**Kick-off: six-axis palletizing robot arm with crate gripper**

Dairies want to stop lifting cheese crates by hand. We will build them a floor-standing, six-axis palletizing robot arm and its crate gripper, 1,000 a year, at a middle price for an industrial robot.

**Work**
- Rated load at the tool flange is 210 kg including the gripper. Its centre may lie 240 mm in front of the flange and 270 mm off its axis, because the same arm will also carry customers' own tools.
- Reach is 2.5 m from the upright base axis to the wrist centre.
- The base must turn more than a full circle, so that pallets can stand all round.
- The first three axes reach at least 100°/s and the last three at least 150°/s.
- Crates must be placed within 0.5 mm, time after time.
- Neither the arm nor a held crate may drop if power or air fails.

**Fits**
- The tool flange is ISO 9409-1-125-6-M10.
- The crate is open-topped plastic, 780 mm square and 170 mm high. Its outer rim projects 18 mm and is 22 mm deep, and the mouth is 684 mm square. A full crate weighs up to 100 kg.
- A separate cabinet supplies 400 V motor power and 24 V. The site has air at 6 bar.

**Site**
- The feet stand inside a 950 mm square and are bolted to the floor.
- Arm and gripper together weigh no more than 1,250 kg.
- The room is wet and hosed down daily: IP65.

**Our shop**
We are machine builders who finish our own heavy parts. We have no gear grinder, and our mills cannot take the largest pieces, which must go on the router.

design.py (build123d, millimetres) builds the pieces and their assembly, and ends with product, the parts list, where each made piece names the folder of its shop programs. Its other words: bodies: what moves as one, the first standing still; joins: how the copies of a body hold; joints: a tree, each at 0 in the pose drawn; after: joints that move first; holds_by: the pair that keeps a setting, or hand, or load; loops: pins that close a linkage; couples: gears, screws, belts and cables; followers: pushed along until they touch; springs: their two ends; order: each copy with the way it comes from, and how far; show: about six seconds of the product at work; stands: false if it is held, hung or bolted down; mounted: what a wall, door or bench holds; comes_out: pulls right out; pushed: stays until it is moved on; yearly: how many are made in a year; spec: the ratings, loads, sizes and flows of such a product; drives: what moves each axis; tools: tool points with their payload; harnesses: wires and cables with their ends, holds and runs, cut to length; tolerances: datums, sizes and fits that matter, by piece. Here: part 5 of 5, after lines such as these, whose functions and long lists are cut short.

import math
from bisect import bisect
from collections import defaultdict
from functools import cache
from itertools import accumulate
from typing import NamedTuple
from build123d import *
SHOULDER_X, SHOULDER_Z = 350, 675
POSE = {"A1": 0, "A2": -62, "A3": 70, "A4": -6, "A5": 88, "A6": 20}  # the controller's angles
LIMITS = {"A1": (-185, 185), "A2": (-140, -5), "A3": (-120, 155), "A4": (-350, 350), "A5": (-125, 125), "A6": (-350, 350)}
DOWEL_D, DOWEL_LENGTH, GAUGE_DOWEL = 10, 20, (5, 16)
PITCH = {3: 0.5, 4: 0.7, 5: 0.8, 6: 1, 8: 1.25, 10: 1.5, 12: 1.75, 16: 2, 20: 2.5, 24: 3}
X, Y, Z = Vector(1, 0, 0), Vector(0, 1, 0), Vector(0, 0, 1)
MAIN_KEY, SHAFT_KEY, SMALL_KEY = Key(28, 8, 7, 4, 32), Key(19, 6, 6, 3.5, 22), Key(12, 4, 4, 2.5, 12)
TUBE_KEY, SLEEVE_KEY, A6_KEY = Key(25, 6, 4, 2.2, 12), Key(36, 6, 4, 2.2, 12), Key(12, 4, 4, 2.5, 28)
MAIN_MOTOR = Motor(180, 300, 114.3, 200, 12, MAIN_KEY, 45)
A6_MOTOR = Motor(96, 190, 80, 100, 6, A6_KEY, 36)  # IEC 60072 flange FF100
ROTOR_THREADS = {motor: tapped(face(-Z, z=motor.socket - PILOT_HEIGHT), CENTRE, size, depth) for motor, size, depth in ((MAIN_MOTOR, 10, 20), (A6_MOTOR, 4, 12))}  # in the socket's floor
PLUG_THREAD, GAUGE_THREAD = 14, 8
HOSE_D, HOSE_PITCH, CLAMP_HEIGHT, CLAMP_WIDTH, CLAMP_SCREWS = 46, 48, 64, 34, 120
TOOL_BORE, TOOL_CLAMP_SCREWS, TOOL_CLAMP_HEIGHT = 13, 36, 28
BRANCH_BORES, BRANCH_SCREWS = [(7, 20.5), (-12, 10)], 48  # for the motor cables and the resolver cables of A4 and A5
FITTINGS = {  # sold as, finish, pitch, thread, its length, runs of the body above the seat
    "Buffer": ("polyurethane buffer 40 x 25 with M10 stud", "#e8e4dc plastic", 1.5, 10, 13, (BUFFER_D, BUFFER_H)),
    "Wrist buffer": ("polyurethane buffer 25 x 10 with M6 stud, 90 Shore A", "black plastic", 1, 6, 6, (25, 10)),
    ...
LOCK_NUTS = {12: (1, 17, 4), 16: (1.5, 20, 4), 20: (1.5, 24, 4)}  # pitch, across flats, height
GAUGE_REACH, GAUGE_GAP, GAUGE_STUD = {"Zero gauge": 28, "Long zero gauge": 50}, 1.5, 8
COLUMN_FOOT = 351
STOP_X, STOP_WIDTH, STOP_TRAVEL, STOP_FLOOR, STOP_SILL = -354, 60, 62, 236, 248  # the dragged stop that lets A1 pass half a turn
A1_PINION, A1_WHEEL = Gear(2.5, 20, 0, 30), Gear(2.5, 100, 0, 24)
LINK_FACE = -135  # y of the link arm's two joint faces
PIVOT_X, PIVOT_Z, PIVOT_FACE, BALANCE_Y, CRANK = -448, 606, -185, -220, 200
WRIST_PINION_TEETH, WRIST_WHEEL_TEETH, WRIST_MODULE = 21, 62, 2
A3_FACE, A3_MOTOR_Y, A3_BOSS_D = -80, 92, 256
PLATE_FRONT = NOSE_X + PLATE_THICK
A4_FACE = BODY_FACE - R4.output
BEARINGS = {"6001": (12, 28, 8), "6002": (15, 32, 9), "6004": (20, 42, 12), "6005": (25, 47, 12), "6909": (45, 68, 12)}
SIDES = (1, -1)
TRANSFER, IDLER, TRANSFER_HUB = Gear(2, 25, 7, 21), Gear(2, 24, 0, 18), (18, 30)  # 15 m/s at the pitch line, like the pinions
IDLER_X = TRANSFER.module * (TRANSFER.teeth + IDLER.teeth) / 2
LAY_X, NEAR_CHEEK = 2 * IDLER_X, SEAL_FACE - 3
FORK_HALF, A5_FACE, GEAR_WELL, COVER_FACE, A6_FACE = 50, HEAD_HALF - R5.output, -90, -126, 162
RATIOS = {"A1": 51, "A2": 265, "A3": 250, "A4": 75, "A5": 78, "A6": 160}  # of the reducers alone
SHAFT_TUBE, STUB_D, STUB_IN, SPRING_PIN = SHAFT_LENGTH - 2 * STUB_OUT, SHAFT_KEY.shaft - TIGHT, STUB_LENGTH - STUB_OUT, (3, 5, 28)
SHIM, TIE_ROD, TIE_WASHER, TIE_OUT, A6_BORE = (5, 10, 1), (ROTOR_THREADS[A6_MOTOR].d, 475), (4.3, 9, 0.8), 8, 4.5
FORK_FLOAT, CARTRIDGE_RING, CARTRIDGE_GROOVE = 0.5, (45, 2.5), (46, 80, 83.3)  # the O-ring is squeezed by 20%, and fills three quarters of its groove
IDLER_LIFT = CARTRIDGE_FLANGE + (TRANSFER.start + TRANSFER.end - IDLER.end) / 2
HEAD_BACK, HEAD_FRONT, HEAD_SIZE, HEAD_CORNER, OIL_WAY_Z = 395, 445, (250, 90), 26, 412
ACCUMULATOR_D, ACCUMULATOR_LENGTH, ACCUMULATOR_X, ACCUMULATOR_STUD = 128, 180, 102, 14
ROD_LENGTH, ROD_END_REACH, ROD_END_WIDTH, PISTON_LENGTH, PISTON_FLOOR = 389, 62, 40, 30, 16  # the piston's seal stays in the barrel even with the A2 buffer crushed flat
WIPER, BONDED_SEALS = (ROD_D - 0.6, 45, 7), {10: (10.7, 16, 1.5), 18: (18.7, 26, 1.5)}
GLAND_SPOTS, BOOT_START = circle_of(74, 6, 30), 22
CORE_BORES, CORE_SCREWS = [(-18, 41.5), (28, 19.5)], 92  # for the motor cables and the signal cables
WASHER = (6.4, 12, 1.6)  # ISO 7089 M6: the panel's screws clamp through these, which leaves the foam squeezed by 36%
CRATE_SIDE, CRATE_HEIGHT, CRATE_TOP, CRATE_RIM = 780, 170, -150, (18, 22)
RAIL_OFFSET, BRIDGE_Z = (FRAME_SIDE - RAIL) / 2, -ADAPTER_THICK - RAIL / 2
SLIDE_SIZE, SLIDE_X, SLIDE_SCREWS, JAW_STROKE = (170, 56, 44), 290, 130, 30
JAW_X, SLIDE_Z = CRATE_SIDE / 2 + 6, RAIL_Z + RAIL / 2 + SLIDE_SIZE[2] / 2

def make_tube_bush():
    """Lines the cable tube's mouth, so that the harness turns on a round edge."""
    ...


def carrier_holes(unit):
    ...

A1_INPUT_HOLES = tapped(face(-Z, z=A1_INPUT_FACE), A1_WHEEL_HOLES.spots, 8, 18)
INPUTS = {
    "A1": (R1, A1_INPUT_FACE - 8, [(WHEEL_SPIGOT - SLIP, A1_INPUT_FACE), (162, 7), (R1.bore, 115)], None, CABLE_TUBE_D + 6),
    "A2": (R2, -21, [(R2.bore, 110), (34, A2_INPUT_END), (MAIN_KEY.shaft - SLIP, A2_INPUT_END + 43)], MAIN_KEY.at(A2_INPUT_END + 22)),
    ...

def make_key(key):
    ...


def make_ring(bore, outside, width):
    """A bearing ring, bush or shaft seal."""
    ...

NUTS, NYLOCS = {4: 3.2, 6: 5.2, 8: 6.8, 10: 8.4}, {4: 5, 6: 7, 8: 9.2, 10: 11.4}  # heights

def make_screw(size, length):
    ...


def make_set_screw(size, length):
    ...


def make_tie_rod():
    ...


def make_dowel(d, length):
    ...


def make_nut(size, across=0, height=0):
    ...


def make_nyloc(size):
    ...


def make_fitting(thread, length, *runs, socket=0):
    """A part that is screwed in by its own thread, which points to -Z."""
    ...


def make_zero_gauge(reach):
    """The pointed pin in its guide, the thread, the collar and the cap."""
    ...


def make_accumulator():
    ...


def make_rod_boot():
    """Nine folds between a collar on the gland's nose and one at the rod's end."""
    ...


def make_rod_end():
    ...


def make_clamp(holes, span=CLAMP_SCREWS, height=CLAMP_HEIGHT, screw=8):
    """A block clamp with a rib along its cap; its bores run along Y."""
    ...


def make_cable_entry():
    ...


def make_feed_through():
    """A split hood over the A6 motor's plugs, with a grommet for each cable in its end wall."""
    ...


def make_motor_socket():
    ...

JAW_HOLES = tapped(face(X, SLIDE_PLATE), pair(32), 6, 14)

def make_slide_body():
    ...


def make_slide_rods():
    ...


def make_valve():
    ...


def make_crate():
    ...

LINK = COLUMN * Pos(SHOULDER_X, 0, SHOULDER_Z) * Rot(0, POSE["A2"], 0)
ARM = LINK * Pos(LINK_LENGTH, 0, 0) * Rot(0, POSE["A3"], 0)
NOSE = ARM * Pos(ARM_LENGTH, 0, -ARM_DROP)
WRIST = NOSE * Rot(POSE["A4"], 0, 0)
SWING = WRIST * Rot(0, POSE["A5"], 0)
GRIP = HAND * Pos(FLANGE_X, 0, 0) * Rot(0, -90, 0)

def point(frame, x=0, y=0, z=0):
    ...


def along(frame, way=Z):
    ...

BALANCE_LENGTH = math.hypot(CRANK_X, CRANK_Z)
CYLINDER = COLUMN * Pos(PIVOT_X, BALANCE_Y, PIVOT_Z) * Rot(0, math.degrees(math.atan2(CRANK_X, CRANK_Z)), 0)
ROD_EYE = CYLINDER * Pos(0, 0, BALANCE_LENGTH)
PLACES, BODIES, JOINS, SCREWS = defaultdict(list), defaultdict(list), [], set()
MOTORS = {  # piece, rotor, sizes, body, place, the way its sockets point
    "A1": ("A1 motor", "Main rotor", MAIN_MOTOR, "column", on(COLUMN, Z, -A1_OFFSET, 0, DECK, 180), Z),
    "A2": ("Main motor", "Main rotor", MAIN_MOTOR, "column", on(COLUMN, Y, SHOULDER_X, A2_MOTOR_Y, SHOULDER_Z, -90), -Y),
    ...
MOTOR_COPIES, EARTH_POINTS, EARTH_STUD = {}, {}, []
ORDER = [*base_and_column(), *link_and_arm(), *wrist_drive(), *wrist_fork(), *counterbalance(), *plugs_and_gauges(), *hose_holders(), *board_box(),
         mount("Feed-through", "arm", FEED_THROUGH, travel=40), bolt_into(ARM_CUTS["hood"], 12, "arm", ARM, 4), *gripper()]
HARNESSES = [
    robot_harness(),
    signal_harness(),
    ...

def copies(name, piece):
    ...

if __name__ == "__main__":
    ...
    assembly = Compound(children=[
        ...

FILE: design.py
        *copies("Tie rod", make_tie_rod()),  # Tie rod
        *copies("Washer M4", make_ring(*TIE_WASHER)),  # Washer M4
        *copies("Washer M6", make_ring(*WASHER)),  # Washer M6
        *copies("Tube bush", make_tube_bush()),  # Tube bush
        *copies("Cable entry", make_cable_entry()),  # Cable entry
        *copies("Key 8x7x32", make_key(MAIN_KEY)),  # Key 8x7x32
        *copies("Key 6x6x22", make_key(SHAFT_KEY)),  # Key 6x6x22
        *copies("Key 6x4x12", make_key(TUBE_KEY)),  # Key 6x4x12
        *copies("Key 4x4x28", make_key(A6_KEY)),  # Key 4x4x28
        *copies("Key 4x4x12", make_key(SMALL_KEY)),  # Key 4x4x12
        *copies("Accumulator", make_accumulator()),  # Accumulator
        *copies("Rod boot", make_rod_boot()),  # Rod boot
        *copies("Rod end", make_rod_end()),  # Rod end

        *copies("Hose clamp", make_clamp([(side * HOSE_PITCH / 2, HOSE_D) for side in SIDES])),  # Hose clamp
        *copies("Core clamp", make_clamp(CORE_BORES, CORE_SCREWS)),  # Core clamp
        *copies("Tool clamp", make_clamp([(0, TOOL_BORE)], TOOL_CLAMP_SCREWS, TOOL_CLAMP_HEIGHT, 6)),  # Tool clamp
        *copies("Branch clamp", make_clamp(BRANCH_BORES, BRANCH_SCREWS, TOOL_CLAMP_HEIGHT, 6)),  # Branch clamp
        *copies("Feed-through", make_feed_through()),  # Feed-through
        *copies("Motor socket", make_motor_socket()),  # Motor socket
        *copies("Air slide", make_slide_body()),  # Air slide
        *copies("Air slide rods", make_slide_rods()),  # Air slide rods
        *copies("Valve", make_valve()),  # Valve
        *copies("Crate", make_crate()),  # Crate
        *copies("Dowel", make_dowel(DOWEL_D, DOWEL_LENGTH)),  # Dowel
        *copies("Gauge dowel", make_dowel(*GAUGE_DOWEL)),  # Gauge dowel
        *copies("Spring pin", make_ring(*SPRING_PIN)),  # Spring pin
        *copies("Set screw", make_set_screw(6, 6)),  # Set screw
        *copies("Buffer", make_fitting(*FITTINGS["Buffer"][3:])),  # Buffer
        *copies("Wrist buffer", make_fitting(*FITTINGS["Wrist buffer"][3:])),  # Wrist buffer
        *copies("Zero gauge", make_zero_gauge(GAUGE_REACH["Zero gauge"])),  # Zero gauge
        *copies("Long zero gauge", make_zero_gauge(GAUGE_REACH["Long zero gauge"])),  # Long zero gauge
        *copies("Breather", make_fitting(*FITTINGS["Breather"][3:])),  # Breather
        *copies("Pressure gauge", make_fitting(*FITTINGS["Pressure gauge"][3:])),  # Pressure gauge
        *copies("Fill valve", make_fitting(*FITTINGS["Fill valve"][3:])),  # Fill valve
        *copies("Data socket", make_fitting(*FITTINGS["Data socket"][3:])),  # Data socket
        *copies("Tool socket", make_fitting(*FITTINGS["Tool socket"][3:])),  # Tool socket
        *copies("Air inlet", make_fitting(*FITTINGS["Air inlet"][3:])),  # Air inlet
        *copies("Crate pad", make_fitting(*FITTINGS["Crate pad"][3:])),  # Crate pad
        *copies("Crate sensor", make_fitting(*FITTINGS["Crate sensor"][3:])),  # Crate sensor
        *copies("Oil plug", make_fitting(*FITTINGS["Oil plug"][3:], socket=6)),  # Oil plug
        *copies("Taper plug", make_set_screw(PLUG_THREAD, 10)),  # Taper plug
        *copies("Sump plug", make_set_screw(10, 13)),  # Sump plug
        *copies("Nut M8", make_nut(8)),  # Nut M8
        *copies("Nyloc nut M4", make_nyloc(4)),  # Nyloc nut M4
        *copies("Nyloc nut M6", make_nyloc(6)),  # Nyloc nut M6
        *copies("Nyloc nut M8", make_nyloc(8)),  # Nyloc nut M8
        *copies("Nyloc nut M10", make_nyloc(10)),  # Nyloc nut M10
        *copies("Lock nut M12", make_nut(12, *LOCK_NUTS[12][1:])),  # Lock nut M12
        *copies("Lock nut M16", make_nut(16, *LOCK_NUTS[16][1:])),  # Lock nut M16
        *copies("Lock nut M20", make_nut(20, *LOCK_NUTS[20][1:])),  # Lock nut M20
        *copies("Screw M3x8", make_screw(3, 8)),  # Screw M3x8
        *copies("Screw M4x12", make_screw(4, 12)),  # Screw M4x12
        *copies("Screw M4x16", make_screw(4, 16)),  # Screw M4x16
        *copies("Screw M5x12", make_screw(5, 12)),  # Screw M5x12
        *copies("Screw M5x20", make_screw(5, 20)),  # Screw M5x20
        *copies("Screw M5x30", make_screw(5, 30)),  # Screw M5x30
        *copies("Screw M6x10", make_screw(6, 10)),  # Screw M6x10
        *copies("Screw M6x12", make_screw(6, 12)),  # Screw M6x12
        *copies("Screw M6x16", make_screw(6, 16)),  # Screw M6x16
        *copies("Screw M6x20", make_screw(6, 20)),  # Screw M6x20
        *copies("Screw M6x30", make_screw(6, 30)),  # Screw M6x30
        *copies("Screw M6x40", make_screw(6, 40)),  # Screw M6x40
        *copies("Screw M6x60", make_screw(6, 60)),  # Screw M6x60
        *copies("Screw M6x70", make_screw(6, 70)),  # Screw M6x70
        *copies("Screw M6x85", make_screw(6, 85)),  # Screw M6x85
        *copies("Screw M8x16", make_screw(8, 16)),  # Screw M8x16
        *copies("Screw M8x20", make_screw(8, 20)),  # Screw M8x20
        *copies("Screw M8x25", make_screw(8, 25)),  # Screw M8x25
        *copies("Screw M8x35", make_screw(8, 35)),  # Screw M8x35
        *copies("Screw M8x40", make_screw(8, 40)),  # Screw M8x40
        *copies("Screw M8x50", make_screw(8, 50)),  # Screw M8x50
        *copies("Screw M8x70", make_screw(8, 70)),  # Screw M8x70
        *copies("Screw M8x75", make_screw(8, 75)),  # Screw M8x75
        *copies("Screw M8x80", make_screw(8, 80)),  # Screw M8x80
        *copies("Screw M10x25", make_screw(10, 25)),  # Screw M10x25
        *copies("Screw M10x30", make_screw(10, 30)),  # Screw M10x30
        *copies("Screw M10x40", make_screw(10, 40)),  # Screw M10x40
        *copies("Screw M10x70", make_screw(10, 70)),  # Screw M10x70
        *copies("Screw M10x130", make_screw(10, 130)),  # Screw M10x130
        *copies("Screw M10x160", make_screw(10, 160)),  # Screw M10x160
        *copies("Screw M10x190", make_screw(10, 190)),  # Screw M10x190
        *copies("Screw M12x25", make_screw(12, 25)),  # Screw M12x25
        *copies("Screw M12x35", make_screw(12, 35)),  # Screw M12x35
        *copies("Screw M12x55", make_screw(12, 55)),  # Screw M12x55
        *copies("Screw M16x60", make_screw(16, 60)),  # Screw M16x60
        *copies("Screw M16x70", make_screw(16, 70)),  # Screw M16x70
        *copies("Screw M16x110", make_screw(16, 110)),  # Screw M16x110
        *copies("Screw M16x130", make_screw(16, 130)),  # Screw M16x130
        *copies("Screw M20x45", make_screw(20, 45)),  # Screw M20x45
    ])

# ---------------------------------------------------------------- The product
IRON, ALLOY, BAR_ALLOY, STAINLESS = "ductile iron", "aluminium A356", "aluminium 6061-T6", "stainless steel 304"
MILD, STRONG, SHAFTING, TOUGH, CASE = "mild steel S235", "structural steel S355", "steel C45", "alloy steel 42CrMo4", "case-hardening steel 16MnCr5"
ORANGE, BLACK = "#e2601c paint", "#1d1f21 paint"
MADE = {
    "Base frame": (IRON, BLACK),
    "Column": (IRON, ORANGE),
    "Link arm": (IRON, ORANGE),
    "Arm housing": (ALLOY, ORANGE),
    "Wrist housing": (ALLOY, ORANGE),
    "Motor plate": (BAR_ALLOY, ORANGE),
    "Wrist body": (IRON, ORANGE),
    "Swing housing": (ALLOY, ORANGE),
    "Gear cover": (ALLOY, ORANGE),
    "Reducer dome": (ALLOY, ORANGE),
    "Board box": (ALLOY, BLACK),
    "Tool flange": (TOUGH, "steel"),
    "A1 pinion": (CASE, "steel"),
    "A1 wheel": (CASE, "steel"),
    "A4 pinion": (CASE, "steel"),
    "A5 pinion": (CASE, "steel"),
    "A4 wheel": (CASE, "steel"),
    "A5 wheel": (CASE, "steel"),
    "Transfer gear": (CASE, "steel"),
    "Idler": (CASE, "steel"),
    "Idler pin": (TOUGH, "steel"),
    "Connecting shaft": (STRONG, "steel"),
    "Shaft end": (SHAFTING, "steel"),
    "Coupling": (SHAFTING, "blackened steel"),
    "A5 tube": (TOUGH, "steel"),
    "A6 shaft": ("hardened shaft steel", "steel"),
    "Cross shaft": (TOUGH, "steel"),
    "Cartridge": (SHAFTING, "steel"),
    "Cable tube": (STRONG, "steel"),
    "Spacer": (BAR_ALLOY, BLACK),
    "Stop slider": (SHAFTING, "blackened steel"),
    "Stop cover": (MILD, BLACK),
    "Stop dog": ("wear steel 450 HB", ORANGE),
    "Gauge bracket": (STRONG, BLACK),
    "A4 gauge holder": (BAR_ALLOY, ORANGE),
    "A6 gauge holder": (BAR_ALLOY, ORANGE),
    "Notch pin": ("stainless steel 303", "stainless steel"),
    "Elbow cover": (MILD, ORANGE),
    "Cylinder eye": (STRONG, BLACK),
    "Barrel": (STRONG, BLACK),
    "Cylinder head": (STRONG, BLACK),
    "Gland": (IRON, "blackened steel"),
    "Piston": (IRON, "steel"),
    "Piston rod": (TOUGH, "chrome"),
    "Rear pin": (TOUGH, "steel"),
    "Front pin": (TOUGH, "steel"),
    "Pin cap": (MILD, BLACK),
    "Keeper": (MILD, BLACK),
    "Skirt bracket": (STRONG, BLACK),
    "Flank bracket": (MILD, BLACK),
    "Arm bracket": (STRONG, BLACK),
    "Mast": (STRONG, BLACK),
    "Apron": (STRONG, BLACK),
    "Panel gasket": ("foam", "black rubber"),
    "Connector panel": (MILD, BLACK),
    "Resolver board": ("FR4", "green plastic"),
    "Sleeve 12": (STAINLESS, "stainless steel"),
    "Sleeve 16": (STAINLESS, "stainless steel"),
    "Guide pin": (STAINLESS, "stainless steel"),
    "Sleeve 18": (STAINLESS, "stainless steel"),
    "Adapter": (BAR_ALLOY, "aluminium"),
    "Side rail": (STAINLESS, "stainless steel"),
    "End rail": (STAINLESS, "stainless steel"),
    "Bridge rail": (STAINLESS, "stainless steel"),
    "Jaw": (STAINLESS, "stainless steel"),
    "Jaw rod": (STAINLESS, "stainless steel"),
    "Guide sleeve": (STAINLESS, "stainless steel"),
    "Post": (STAINLESS, "stainless steel"),
    "Tray": ("aluminium 5052-H32", "aluminium"),
}


def bought(name, finish, material, grams=0, **more):
    return {"bought": name, "finish": finish, "material": material, **({"grams": grams} if grams else {}), **more}


def threads_of(holes):
    return [{"male": False, "d": holes.d, "pitch": holes.pitch, "from": point(at), "to": point(at, z=-holes.tap)} for at in holes.places() if holes.tap]


def thread(d, pitch, start, end, male=True):
    return [{"male": male, "d": d, "pitch": pitch, "from": [0, 0, start], "to": [0, 0, end]}]


# Wound for 1.15, 0.9 and 1 N m an ampere, the motors make 363, 360 and 353 V at their axes' top speeds. Rated torque at top speed is short-time duty.
SERVO_PARTS = "with 24 V brake, resolver, shaft seal and flange O-ring"
MAIN_SERVO = f"AC servo motor 180 mm, 400 V, 6.6 kW (17 kW short-time), 30 Nm at 26 A, peak 78 Nm at 68 A, 5600 rpm, {SERVO_PARTS}"
WRIST_SERVO = f"AC servo motor 130 mm, 400 V, 3 kW (6 kW short-time), 8.5 Nm at 9.5 A, peak 22 Nm at 25 A, 7200 rpm, {SERVO_PARTS}"
A6_SERVO = f"AC servo motor 96 mm, 400 V, 2 kW (4 kW short-time), 6.2 Nm at 6.2 A, peak 16 Nm at 16 A, 6400 rpm, {SERVO_PARTS}"
REDUCER_GRAMS = {"A1": (46000, 66000, 5000), "A2": (24000, 50000, 2000), "A3": (13000, 25000, 2200), "A4": (5500, 12000, 700), "A5": (6500, 5500, 500), "A6": (2400, 4800, 250)}
BOUGHT = {
    "A1 motor": bought(MAIN_SERVO, BLACK, "aluminium", 19000),
    "Main motor": bought(MAIN_SERVO, BLACK, "aluminium", 19000),
    "Main rotor": bought(MAIN_SERVO, "steel", "steel", 7000, threads=threads_of(ROTOR_THREADS[MAIN_MOTOR])),
    "Wrist motor": bought(WRIST_SERVO, BLACK, "aluminium", 8500),
    "Wrist rotor": bought(WRIST_SERVO, "steel", "steel", 3000),
    "A6 motor": bought(A6_SERVO, BLACK, "aluminium", 4800),
    "A6 rotor": bought(A6_SERVO, "steel", "steel", 1600, threads=threads_of(ROTOR_THREADS[A6_MOTOR])),
    **{f"{axis} reducer {part}": bought(f"cycloidal reducer {INPUTS[axis][0].d} mm, {RATIOS[axis]}:1, with main bearings, seals and O-rings", ORANGE if part == "case" or (axis, part) == ("A4", "carrier") else "steel", "steel", grams,
                                        threads=threads_of(carrier_holes(INPUTS[axis][0])) if part == "carrier" else threads_of(A1_INPUT_HOLES) if (axis, part) == ("A1", "input") else [])
       for axis, masses in REDUCER_GRAMS.items() for part, grams in zip(("case", "carrier", "input"), masses)},
    "Large mitre gear": bought("hardened and ground mitre gear, module 2, 32 teeth", "steel", "steel"),
    "Small mitre gear": bought("hardened and ground mitre gear, module 2, 20 teeth", "steel", "steel"),
    **{f"Bearing {number} {ring}": bought("thin-section ball bearing 45x68x12, sealed", "steel", "steel") if number == "6909" else {"bought": f"BEARING {number}"} for number in BEARINGS for ring in ("outer", "inner")},
    "Needle bearing": bought("needle roller bearing HK1212", "steel", "steel"),
    "Pivot bush": bought("self-lubricating bronze bush 50x60x70", "bronze", "bronze"),
    **{f"Seal {size}": bought(f"radial shaft seal {size} FKM", "black rubber", "rubber FKM") for size in ("100x120x12", "50x68x8", "36x52x7", "20x30x5")},
    "Rod seal": bought("hydraulic rod seal 36x44x8", "black rubber", "rubber NBR"),
    "Piston seal": bought("hydraulic piston seal 56x45x4.2, 400 bar", "black rubber", "rubber NBR"),  # a PTFE ring on a rubber one
    "Cylinder O-ring": {"bought": "ORING 51x3", "material": "rubber NBR"},
    "Rod O-ring": {"bought": "ORING 36x2", "material": "rubber NBR"},
    "Cartridge O-ring": {"bought": "ORING {}x{}".format(*CARTRIDGE_RING), "material": "rubber FKM"},
    "Bonded seal": bought("bonded sealing washer 8.7x14x1", "zinc steel", "steel"),
    **{f"Bonded seal M{size}": bought("bonded sealing washer {}x{}x{}, 400 bar".format(*sizes), "zinc steel", "steel") for size, sizes in BONDED_SEALS.items()},
    "Rod wiper": bought("metal-cased rod wiper 36x45x7", "black rubber", "rubber NBR"),
    "End cap": bought("rubber-coated gearbox end cap 47x7", "black rubber", "rubber NBR"),
    "Guide bush": bought("dry-running food-grade plain bush 16x18x20", "white plastic", "acetal (POM)"),
    "Spacer ring": bought("ground spacer ring 12x16x2", "steel", "steel"),
    "Idler washer": bought("shaft end washer 6.4x16x1.6", "steel", "steel"),
    **{name: bought(f"mastering gauge cartridge M8 with cap and sprung pin, reach {reach}, stroke 5", "zinc steel", "steel", threads=thread(GAUGE_THREAD, PITCH[GAUGE_THREAD], 0, -GAUGE_STUD))
       for name, reach in GAUGE_REACH.items()},
    "Shim": bought("shim ring DIN 988 {}x{}x{}".format(*SHIM), "steel", "steel"),
    "Tie rod": {"bought": "ROD M{}x{}".format(*TIE_ROD)},
    "Spring pin": bought("spring pin ISO 8752 {1}x{2}".format(*SPRING_PIN), "blackened steel", "spring steel"),
    "Tube bush": bought("ribbed edge bush for 92 mm tube", "black plastic", "PA6"),
    "Cable entry": bought("split cable entry hood with grommets, strain relief and flange gasket, IP65", "black plastic", "PA6", 220),
    **{name: bought("parallel key DIN 6885 " + name[4:], "steel", "steel") for name in PLACES if name.startswith("Key ")},
    "Accumulator": bought("diaphragm accumulator 0.75 l, 330 bar, nitrogen", BLACK, "steel", 4200, threads=thread(18, 1.5, 0, -ACCUMULATOR_STUD)),
    "Rod boot": bought("tapered rod bellows 100 to 64 mm, 70 to 330 long, with a collar at each end", "black rubber", "rubber NBR"),
    "Rod end": bought("rod end M20 with sealed spherical roller bearing 22207, 35 mm, C 88 kN, greased for life", "blackened steel", "steel", threads=thread(20, 2.5, -ROD_END_REACH, -ROD_END_REACH - 30)),
    "Hose clamp": bought("twin block clamp for corrugated conduit", "black plastic", "PA6", 150),
    "Core clamp": bought("twin block clamp for cable bundles", "black plastic", "PA6", 170),
    "Branch clamp": bought("twin block clamp 20 and 10 mm", "black plastic", "PA6", 40),
    "Tool clamp": bought("block clamp 13 mm", "black plastic", "PA6", 35),
    "Feed-through": bought("round split cable entry hood with two grommets, strain relief and flange gasket, IP65", "black plastic", "PA6", 80),
    "Motor socket": bought("heavy-duty bulkhead connector size 24B with gasket and six motor modules, 36 contacts and earth, 690 V 40 A", "grey paint", "aluminium", 380),
    "Air slide": bought("twin-rod air cylinder 20 x 30 with position switch", "aluminium", "aluminium", 750),
    "Air slide rods": bought("twin-rod air cylinder 20 x 30 with position switch", "steel", "steel", 330, threads=threads_of(JAW_HOLES)),
    "Valve": bought("5/2 double-solenoid valve block 24 V 2 W with pilot check valves and three AND-linked sensor inputs", "grey paint", "aluminium", 600),
    "Crate": bought("cheese crate 780 x 780 x 170", "#f2cf96 plastic", "HDPE", prop=True),
    "Taper plug": bought("magnetic taper plug DIN 906 M14x1.5", "zinc steel", "steel", threads=thread(PLUG_THREAD, 1.5, 0, -10)),
    "Sump plug": bought("magnetic taper plug M10x1", "zinc steel", "steel", threads=thread(10, 1, 0, -13)),
    "Dowel": {"bought": "ISO2338 10x20"},
    "Gauge dowel": {"bought": "ISO2338 {}x{}".format(*GAUGE_DOWEL)},
    "Set screw": {"bought": "ISO4026 M6x6"},
    **{name: bought(sold_as, finish, "steel", threads=thread(d, pitch, 0, -length))
       for name, (sold_as, finish, pitch, d, length, *_) in FITTINGS.items()},
    "Nut M8": {"bought": "ISO4032 M8"},
    **{f"Washer M{size}": {"bought": f"ISO7089 M{size}"} for size in (4, 6)},
    **{f"Nyloc nut M{size}": {"bought": f"ISO10511 M{size}"} for size in NYLOCS},
    **{f"Lock nut M{size}": bought(f"lock nut M{size}x{pitch}", "nickel", "brass", threads=thread(size, pitch, height, 0, False)) for size, (pitch, _, height) in LOCK_NUTS.items()},
    **{f"Screw M{size}x{length}": {"bought": f"ISO4762 M{size}x{length}"} for size, length in sorted(SCREWS)},
}


def hinge(name, fixed, moves, frame, way=Z, **more):
    return {"name": name, "type": "hinge", "on": fixed, "moves": moves, "at": point(frame), "axis": along(frame, way), **more}


def axis_joint(axis, fixed, moves, frame, way):
    return hinge(axis, fixed, moves, frame, way, range=[limit - POSE[axis] for limit in LIMITS[axis]])


def spindle(link, fixed, frame, way=Z):
    return hinge(link, fixed, link, frame, way)


def slide(name, fixed, moves, frame, way, travel):
    return {**hinge(name, fixed, moves, frame, way, range=travel), "type": "slide"}


def couple(follows, drive, ratio, *between, **more):
    return {"follows": follows, "drive": drive, "ratio": ratio, "between": list(between), **more}


def reduces(follows, axis, way, output="carrier"):
    return couple(follows, axis, way * RATIOS[axis], f"{axis} reducer input-1", f"{axis} reducer {output}-1", unit=True)


SPUR, SHORTEST = WRIST_WHEEL_TEETH / WRIST_PINION_TEETH, math.hypot(SHOULDER_X - PIVOT_X, SHOULDER_Z - PIVOT_Z) - CRANK
RATINGS = {"A1": (4900, 12000, 123), "A2": (6700, 17000, 115), "A3": (4900, 12000, 112), "A4": (1550, 4000, 179), "A5": (1550, 3500, 172), "A6": (760, 2000, 219)}

product = {
    "name": "Six-axis heavy handling robot, 210 kg, 2.5 m reach, with crate gripper",
    "yearly": 1000,
    "pieces": {**{name: {"folder": name.lower().replace(" ", "_"), "material": material, "finish": finish} for name, (material, finish) in MADE.items()}, **BOUGHT},
    "bodies": dict(BODIES),
    "joins": JOINS,
    "joints": [
        axis_joint("A1", "base", "column", Pos(0, 0, COLUMN_FOOT), Z),
        axis_joint("A2", "column", "link arm", LINK * Pos(0, LINK_FACE, 0), Y),
        axis_joint("A3", "link arm", "arm", ARM * Pos(0, A3_FACE, 0), Y),
        axis_joint("A4", "arm", "wrist", NOSE * Pos(A4_FACE, 0, 0), X),
        axis_joint("A5", "wrist", "swing", WRIST, Y),
        axis_joint("A6", "swing", "flange", SWING * Pos(A6_FACE, 0, 0), X),
        spindle("A1 input", "column", Pos(0, 0, COLUMN_FOOT)),
        spindle("A1 rotor", "column", MOTORS["A1"][4]),
        spindle("A2 rotor", "column", MOTORS["A2"][4]),
        spindle("A3 rotor", "arm", MOTORS["A3"][4]),
        spindle("A4 input", "arm", NOSE * Pos(A4_FACE, 0, 0), X),
        spindle("A4 rotor", "arm", MOTORS["A4"][4], -Z),
        spindle("A5 input", "wrist", WRIST * Pos(0, A5_FACE, 0), Y),
        spindle("A5 tube", "arm", NOSE * Pos(PLATE_FRONT, 0, 0), X),
        spindle("A5 rotor", "arm", MOTORS["A5"][4], -Z),
        spindle("A6 input", "swing", SWING * Pos(A6_FACE, 0, 0), X),
        spindle("lay shaft", "swing", SWING * Pos(LAY_X, GEAR_WELL, 0), -Y),
        spindle("idler", "swing", SWING * Pos(IDLER_X, GEAR_WELL - IDLER_LIFT, 0), -Y),
        spindle("cross shaft", "swing", SWING * Pos(0, GEAR_WELL, 0), -Y),
        spindle("A6 rotor", "arm", MOTORS["A6"][4], -Z),
        hinge("cylinder", "column", "cylinder", CYLINDER, Y, range=[-5, 23]),
        slide("rod", "cylinder", "rod", CYLINDER * Pos(0, 0, HEAD_FRONT), Z, [SHORTEST - BALANCE_LENGTH - 5, SHORTEST - BALANCE_LENGTH + 259]),
        slide("trailing stop", "base", "trailing stop", Pos(STOP_X, 0, STOP_SILL), Y, [-STOP_TRAVEL, STOP_TRAVEL]),
        slide("right jaw", "flange", "right jaw", GRIP * Pos(SLIDE_X, RAIL_OFFSET, SLIDE_Z), X, [0, JAW_STROKE]),
        slide("left jaw", "flange", "left jaw", GRIP * Pos(-SLIDE_X, RAIL_OFFSET, SLIDE_Z), -X, [0, JAW_STROKE]),
        {**slide("crate", "flange", "crate", GRIP * Pos(0, 0, CRATE_TOP), -Z, [0, 60]), "comes_out": True, "holds_by": ["Jaw-1", "Crate-1"],
         "after": {"right jaw": JAW_STROKE, "left jaw": JAW_STROKE}},
    ],
    "loops": [{"between": ["rod", "link arm"], "at": point(ROD_EYE), "axis": along(ROD_EYE, Y)}],
    # The wrist is a differential: the A5 tube also turns by A4, and the A6 shaft by A4 - A5. Each couple names its main drive only
    "couples": [
        reduces("A1 input", "A1", -1),
        couple("A1 rotor", "A1 input", -A1_WHEEL.teeth / A1_PINION.teeth, "A1 pinion-1", "A1 wheel-1"),
        reduces("A2 rotor", "A2", -1, "case"),
        reduces("A3 rotor", "A3", -1),
        reduces("A4 input", "A4", 1),
        couple("A4 rotor", "A4 input", -SPUR, "A4 pinion-1", "A4 wheel-1"),
        reduces("A5 input", "A5", -1, "case"),
        couple("A5 tube", "A5 input", 1, "Large mitre gear-1", "Large mitre gear-2"),
        couple("A5 rotor", "A5 tube", -SPUR, "A5 pinion-1", "A5 wheel-1"),
        reduces("A6 input", "A6", 1),
        couple("lay shaft", "A6 input", -1, "Small mitre gear-3", "Small mitre gear-4"),
        couple("idler", "lay shaft", -TRANSFER.teeth / IDLER.teeth, "Idler-1", "Transfer gear-2"),
        couple("cross shaft", "idler", -IDLER.teeth / TRANSFER.teeth, "Transfer gear-1", "Idler-1"),
        couple("A6 rotor", "cross shaft", 1, "Small mitre gear-1", "Small mitre gear-2"),
    ],
    "followers": [{"joint": "trailing stop", "between": ["Stop slider-1", "Stop dog-1"], "pushed": True}],
    "springs": [{"copy": "Rod boot-1", "from": ["cylinder", point(CYLINDER, z=HEAD_FRONT + BOOT_START)], "to": ["rod", point(ROD_EYE, z=-ROD_END_REACH)]}],
    # The A6 motor turns with A4 as well as with A5, and each jaw's force is that of its two air slides together
    "drives": [
        *({"joint": axis, "by": MOTOR_COPIES[axis], "rated": rated, "peak": peak, "speed": speed, "brake": True, **({"with": {"A5": "A4", "A6": "A5"}[axis]} if axis in ("A5", "A6") else {})}
          for axis, (rated, peak, speed) in RATINGS.items()),
        *({"joint": jaw, "by": [f"Air slide-{k}", f"Air slide rods-{k}"], "rated": 480, "peak": 750, "speed": 150} for jaw, k in (("right jaw", 1), ("left jaw", 3))),
    ],
    "tools": [{"on": "Tool flange-1", "at": point(GRIP, z=-240), "payload_kg": 210}],  # the rated load includes the gripper, and may stand 270 off the axis
    "harnesses": HARNESSES,
    "tolerances": {"together": [["Stop cover", "Gauge bracket"]]},  # the bracket is screwed to the cover, and its dowel holes are reamed through both
    "order": ORDER,
    "show": [
        {"move": {"A1": -40, "A2": 12, "A3": 22, "A4": 6, "A5": -38, "A6": -60}, "seconds": 1.5},
        {"move": {"right jaw": JAW_STROKE, "left jaw": JAW_STROKE}, "seconds": 0.4},
        {"move": {"right jaw": 0, "left jaw": 0}, "seconds": 0.4},
        {"move": {"A1": 50, "A2": -22, "A3": 14, "A4": 6, "A5": 2, "A6": 70}, "seconds": 1.6},
        {"move": {"A1": 30, "A2": -5, "A3": 0, "A4": 70, "A5": -30, "A6": 20}, "seconds": 1.1},
        {"move": {axis: 0 for axis in POSE}, "seconds": 1.2},
    ],
    "stands": False,
    "mounted": ["Base frame-1"],
    # 1070 kg of robot, and an estimated 35 kg of gripper and crate
    "spec": {"grams": 1105000, "volts": 400, "ip": 65, "mates": [["Tool flange-1", "PCD 125"]],
             "loads": [{"in": "Barrel-1", "bar": 250}, *({"on": f"Jaw-{k}", "newtons": 900, "way": along(GRIP, -Z)} for k in (1, 2))]},
}
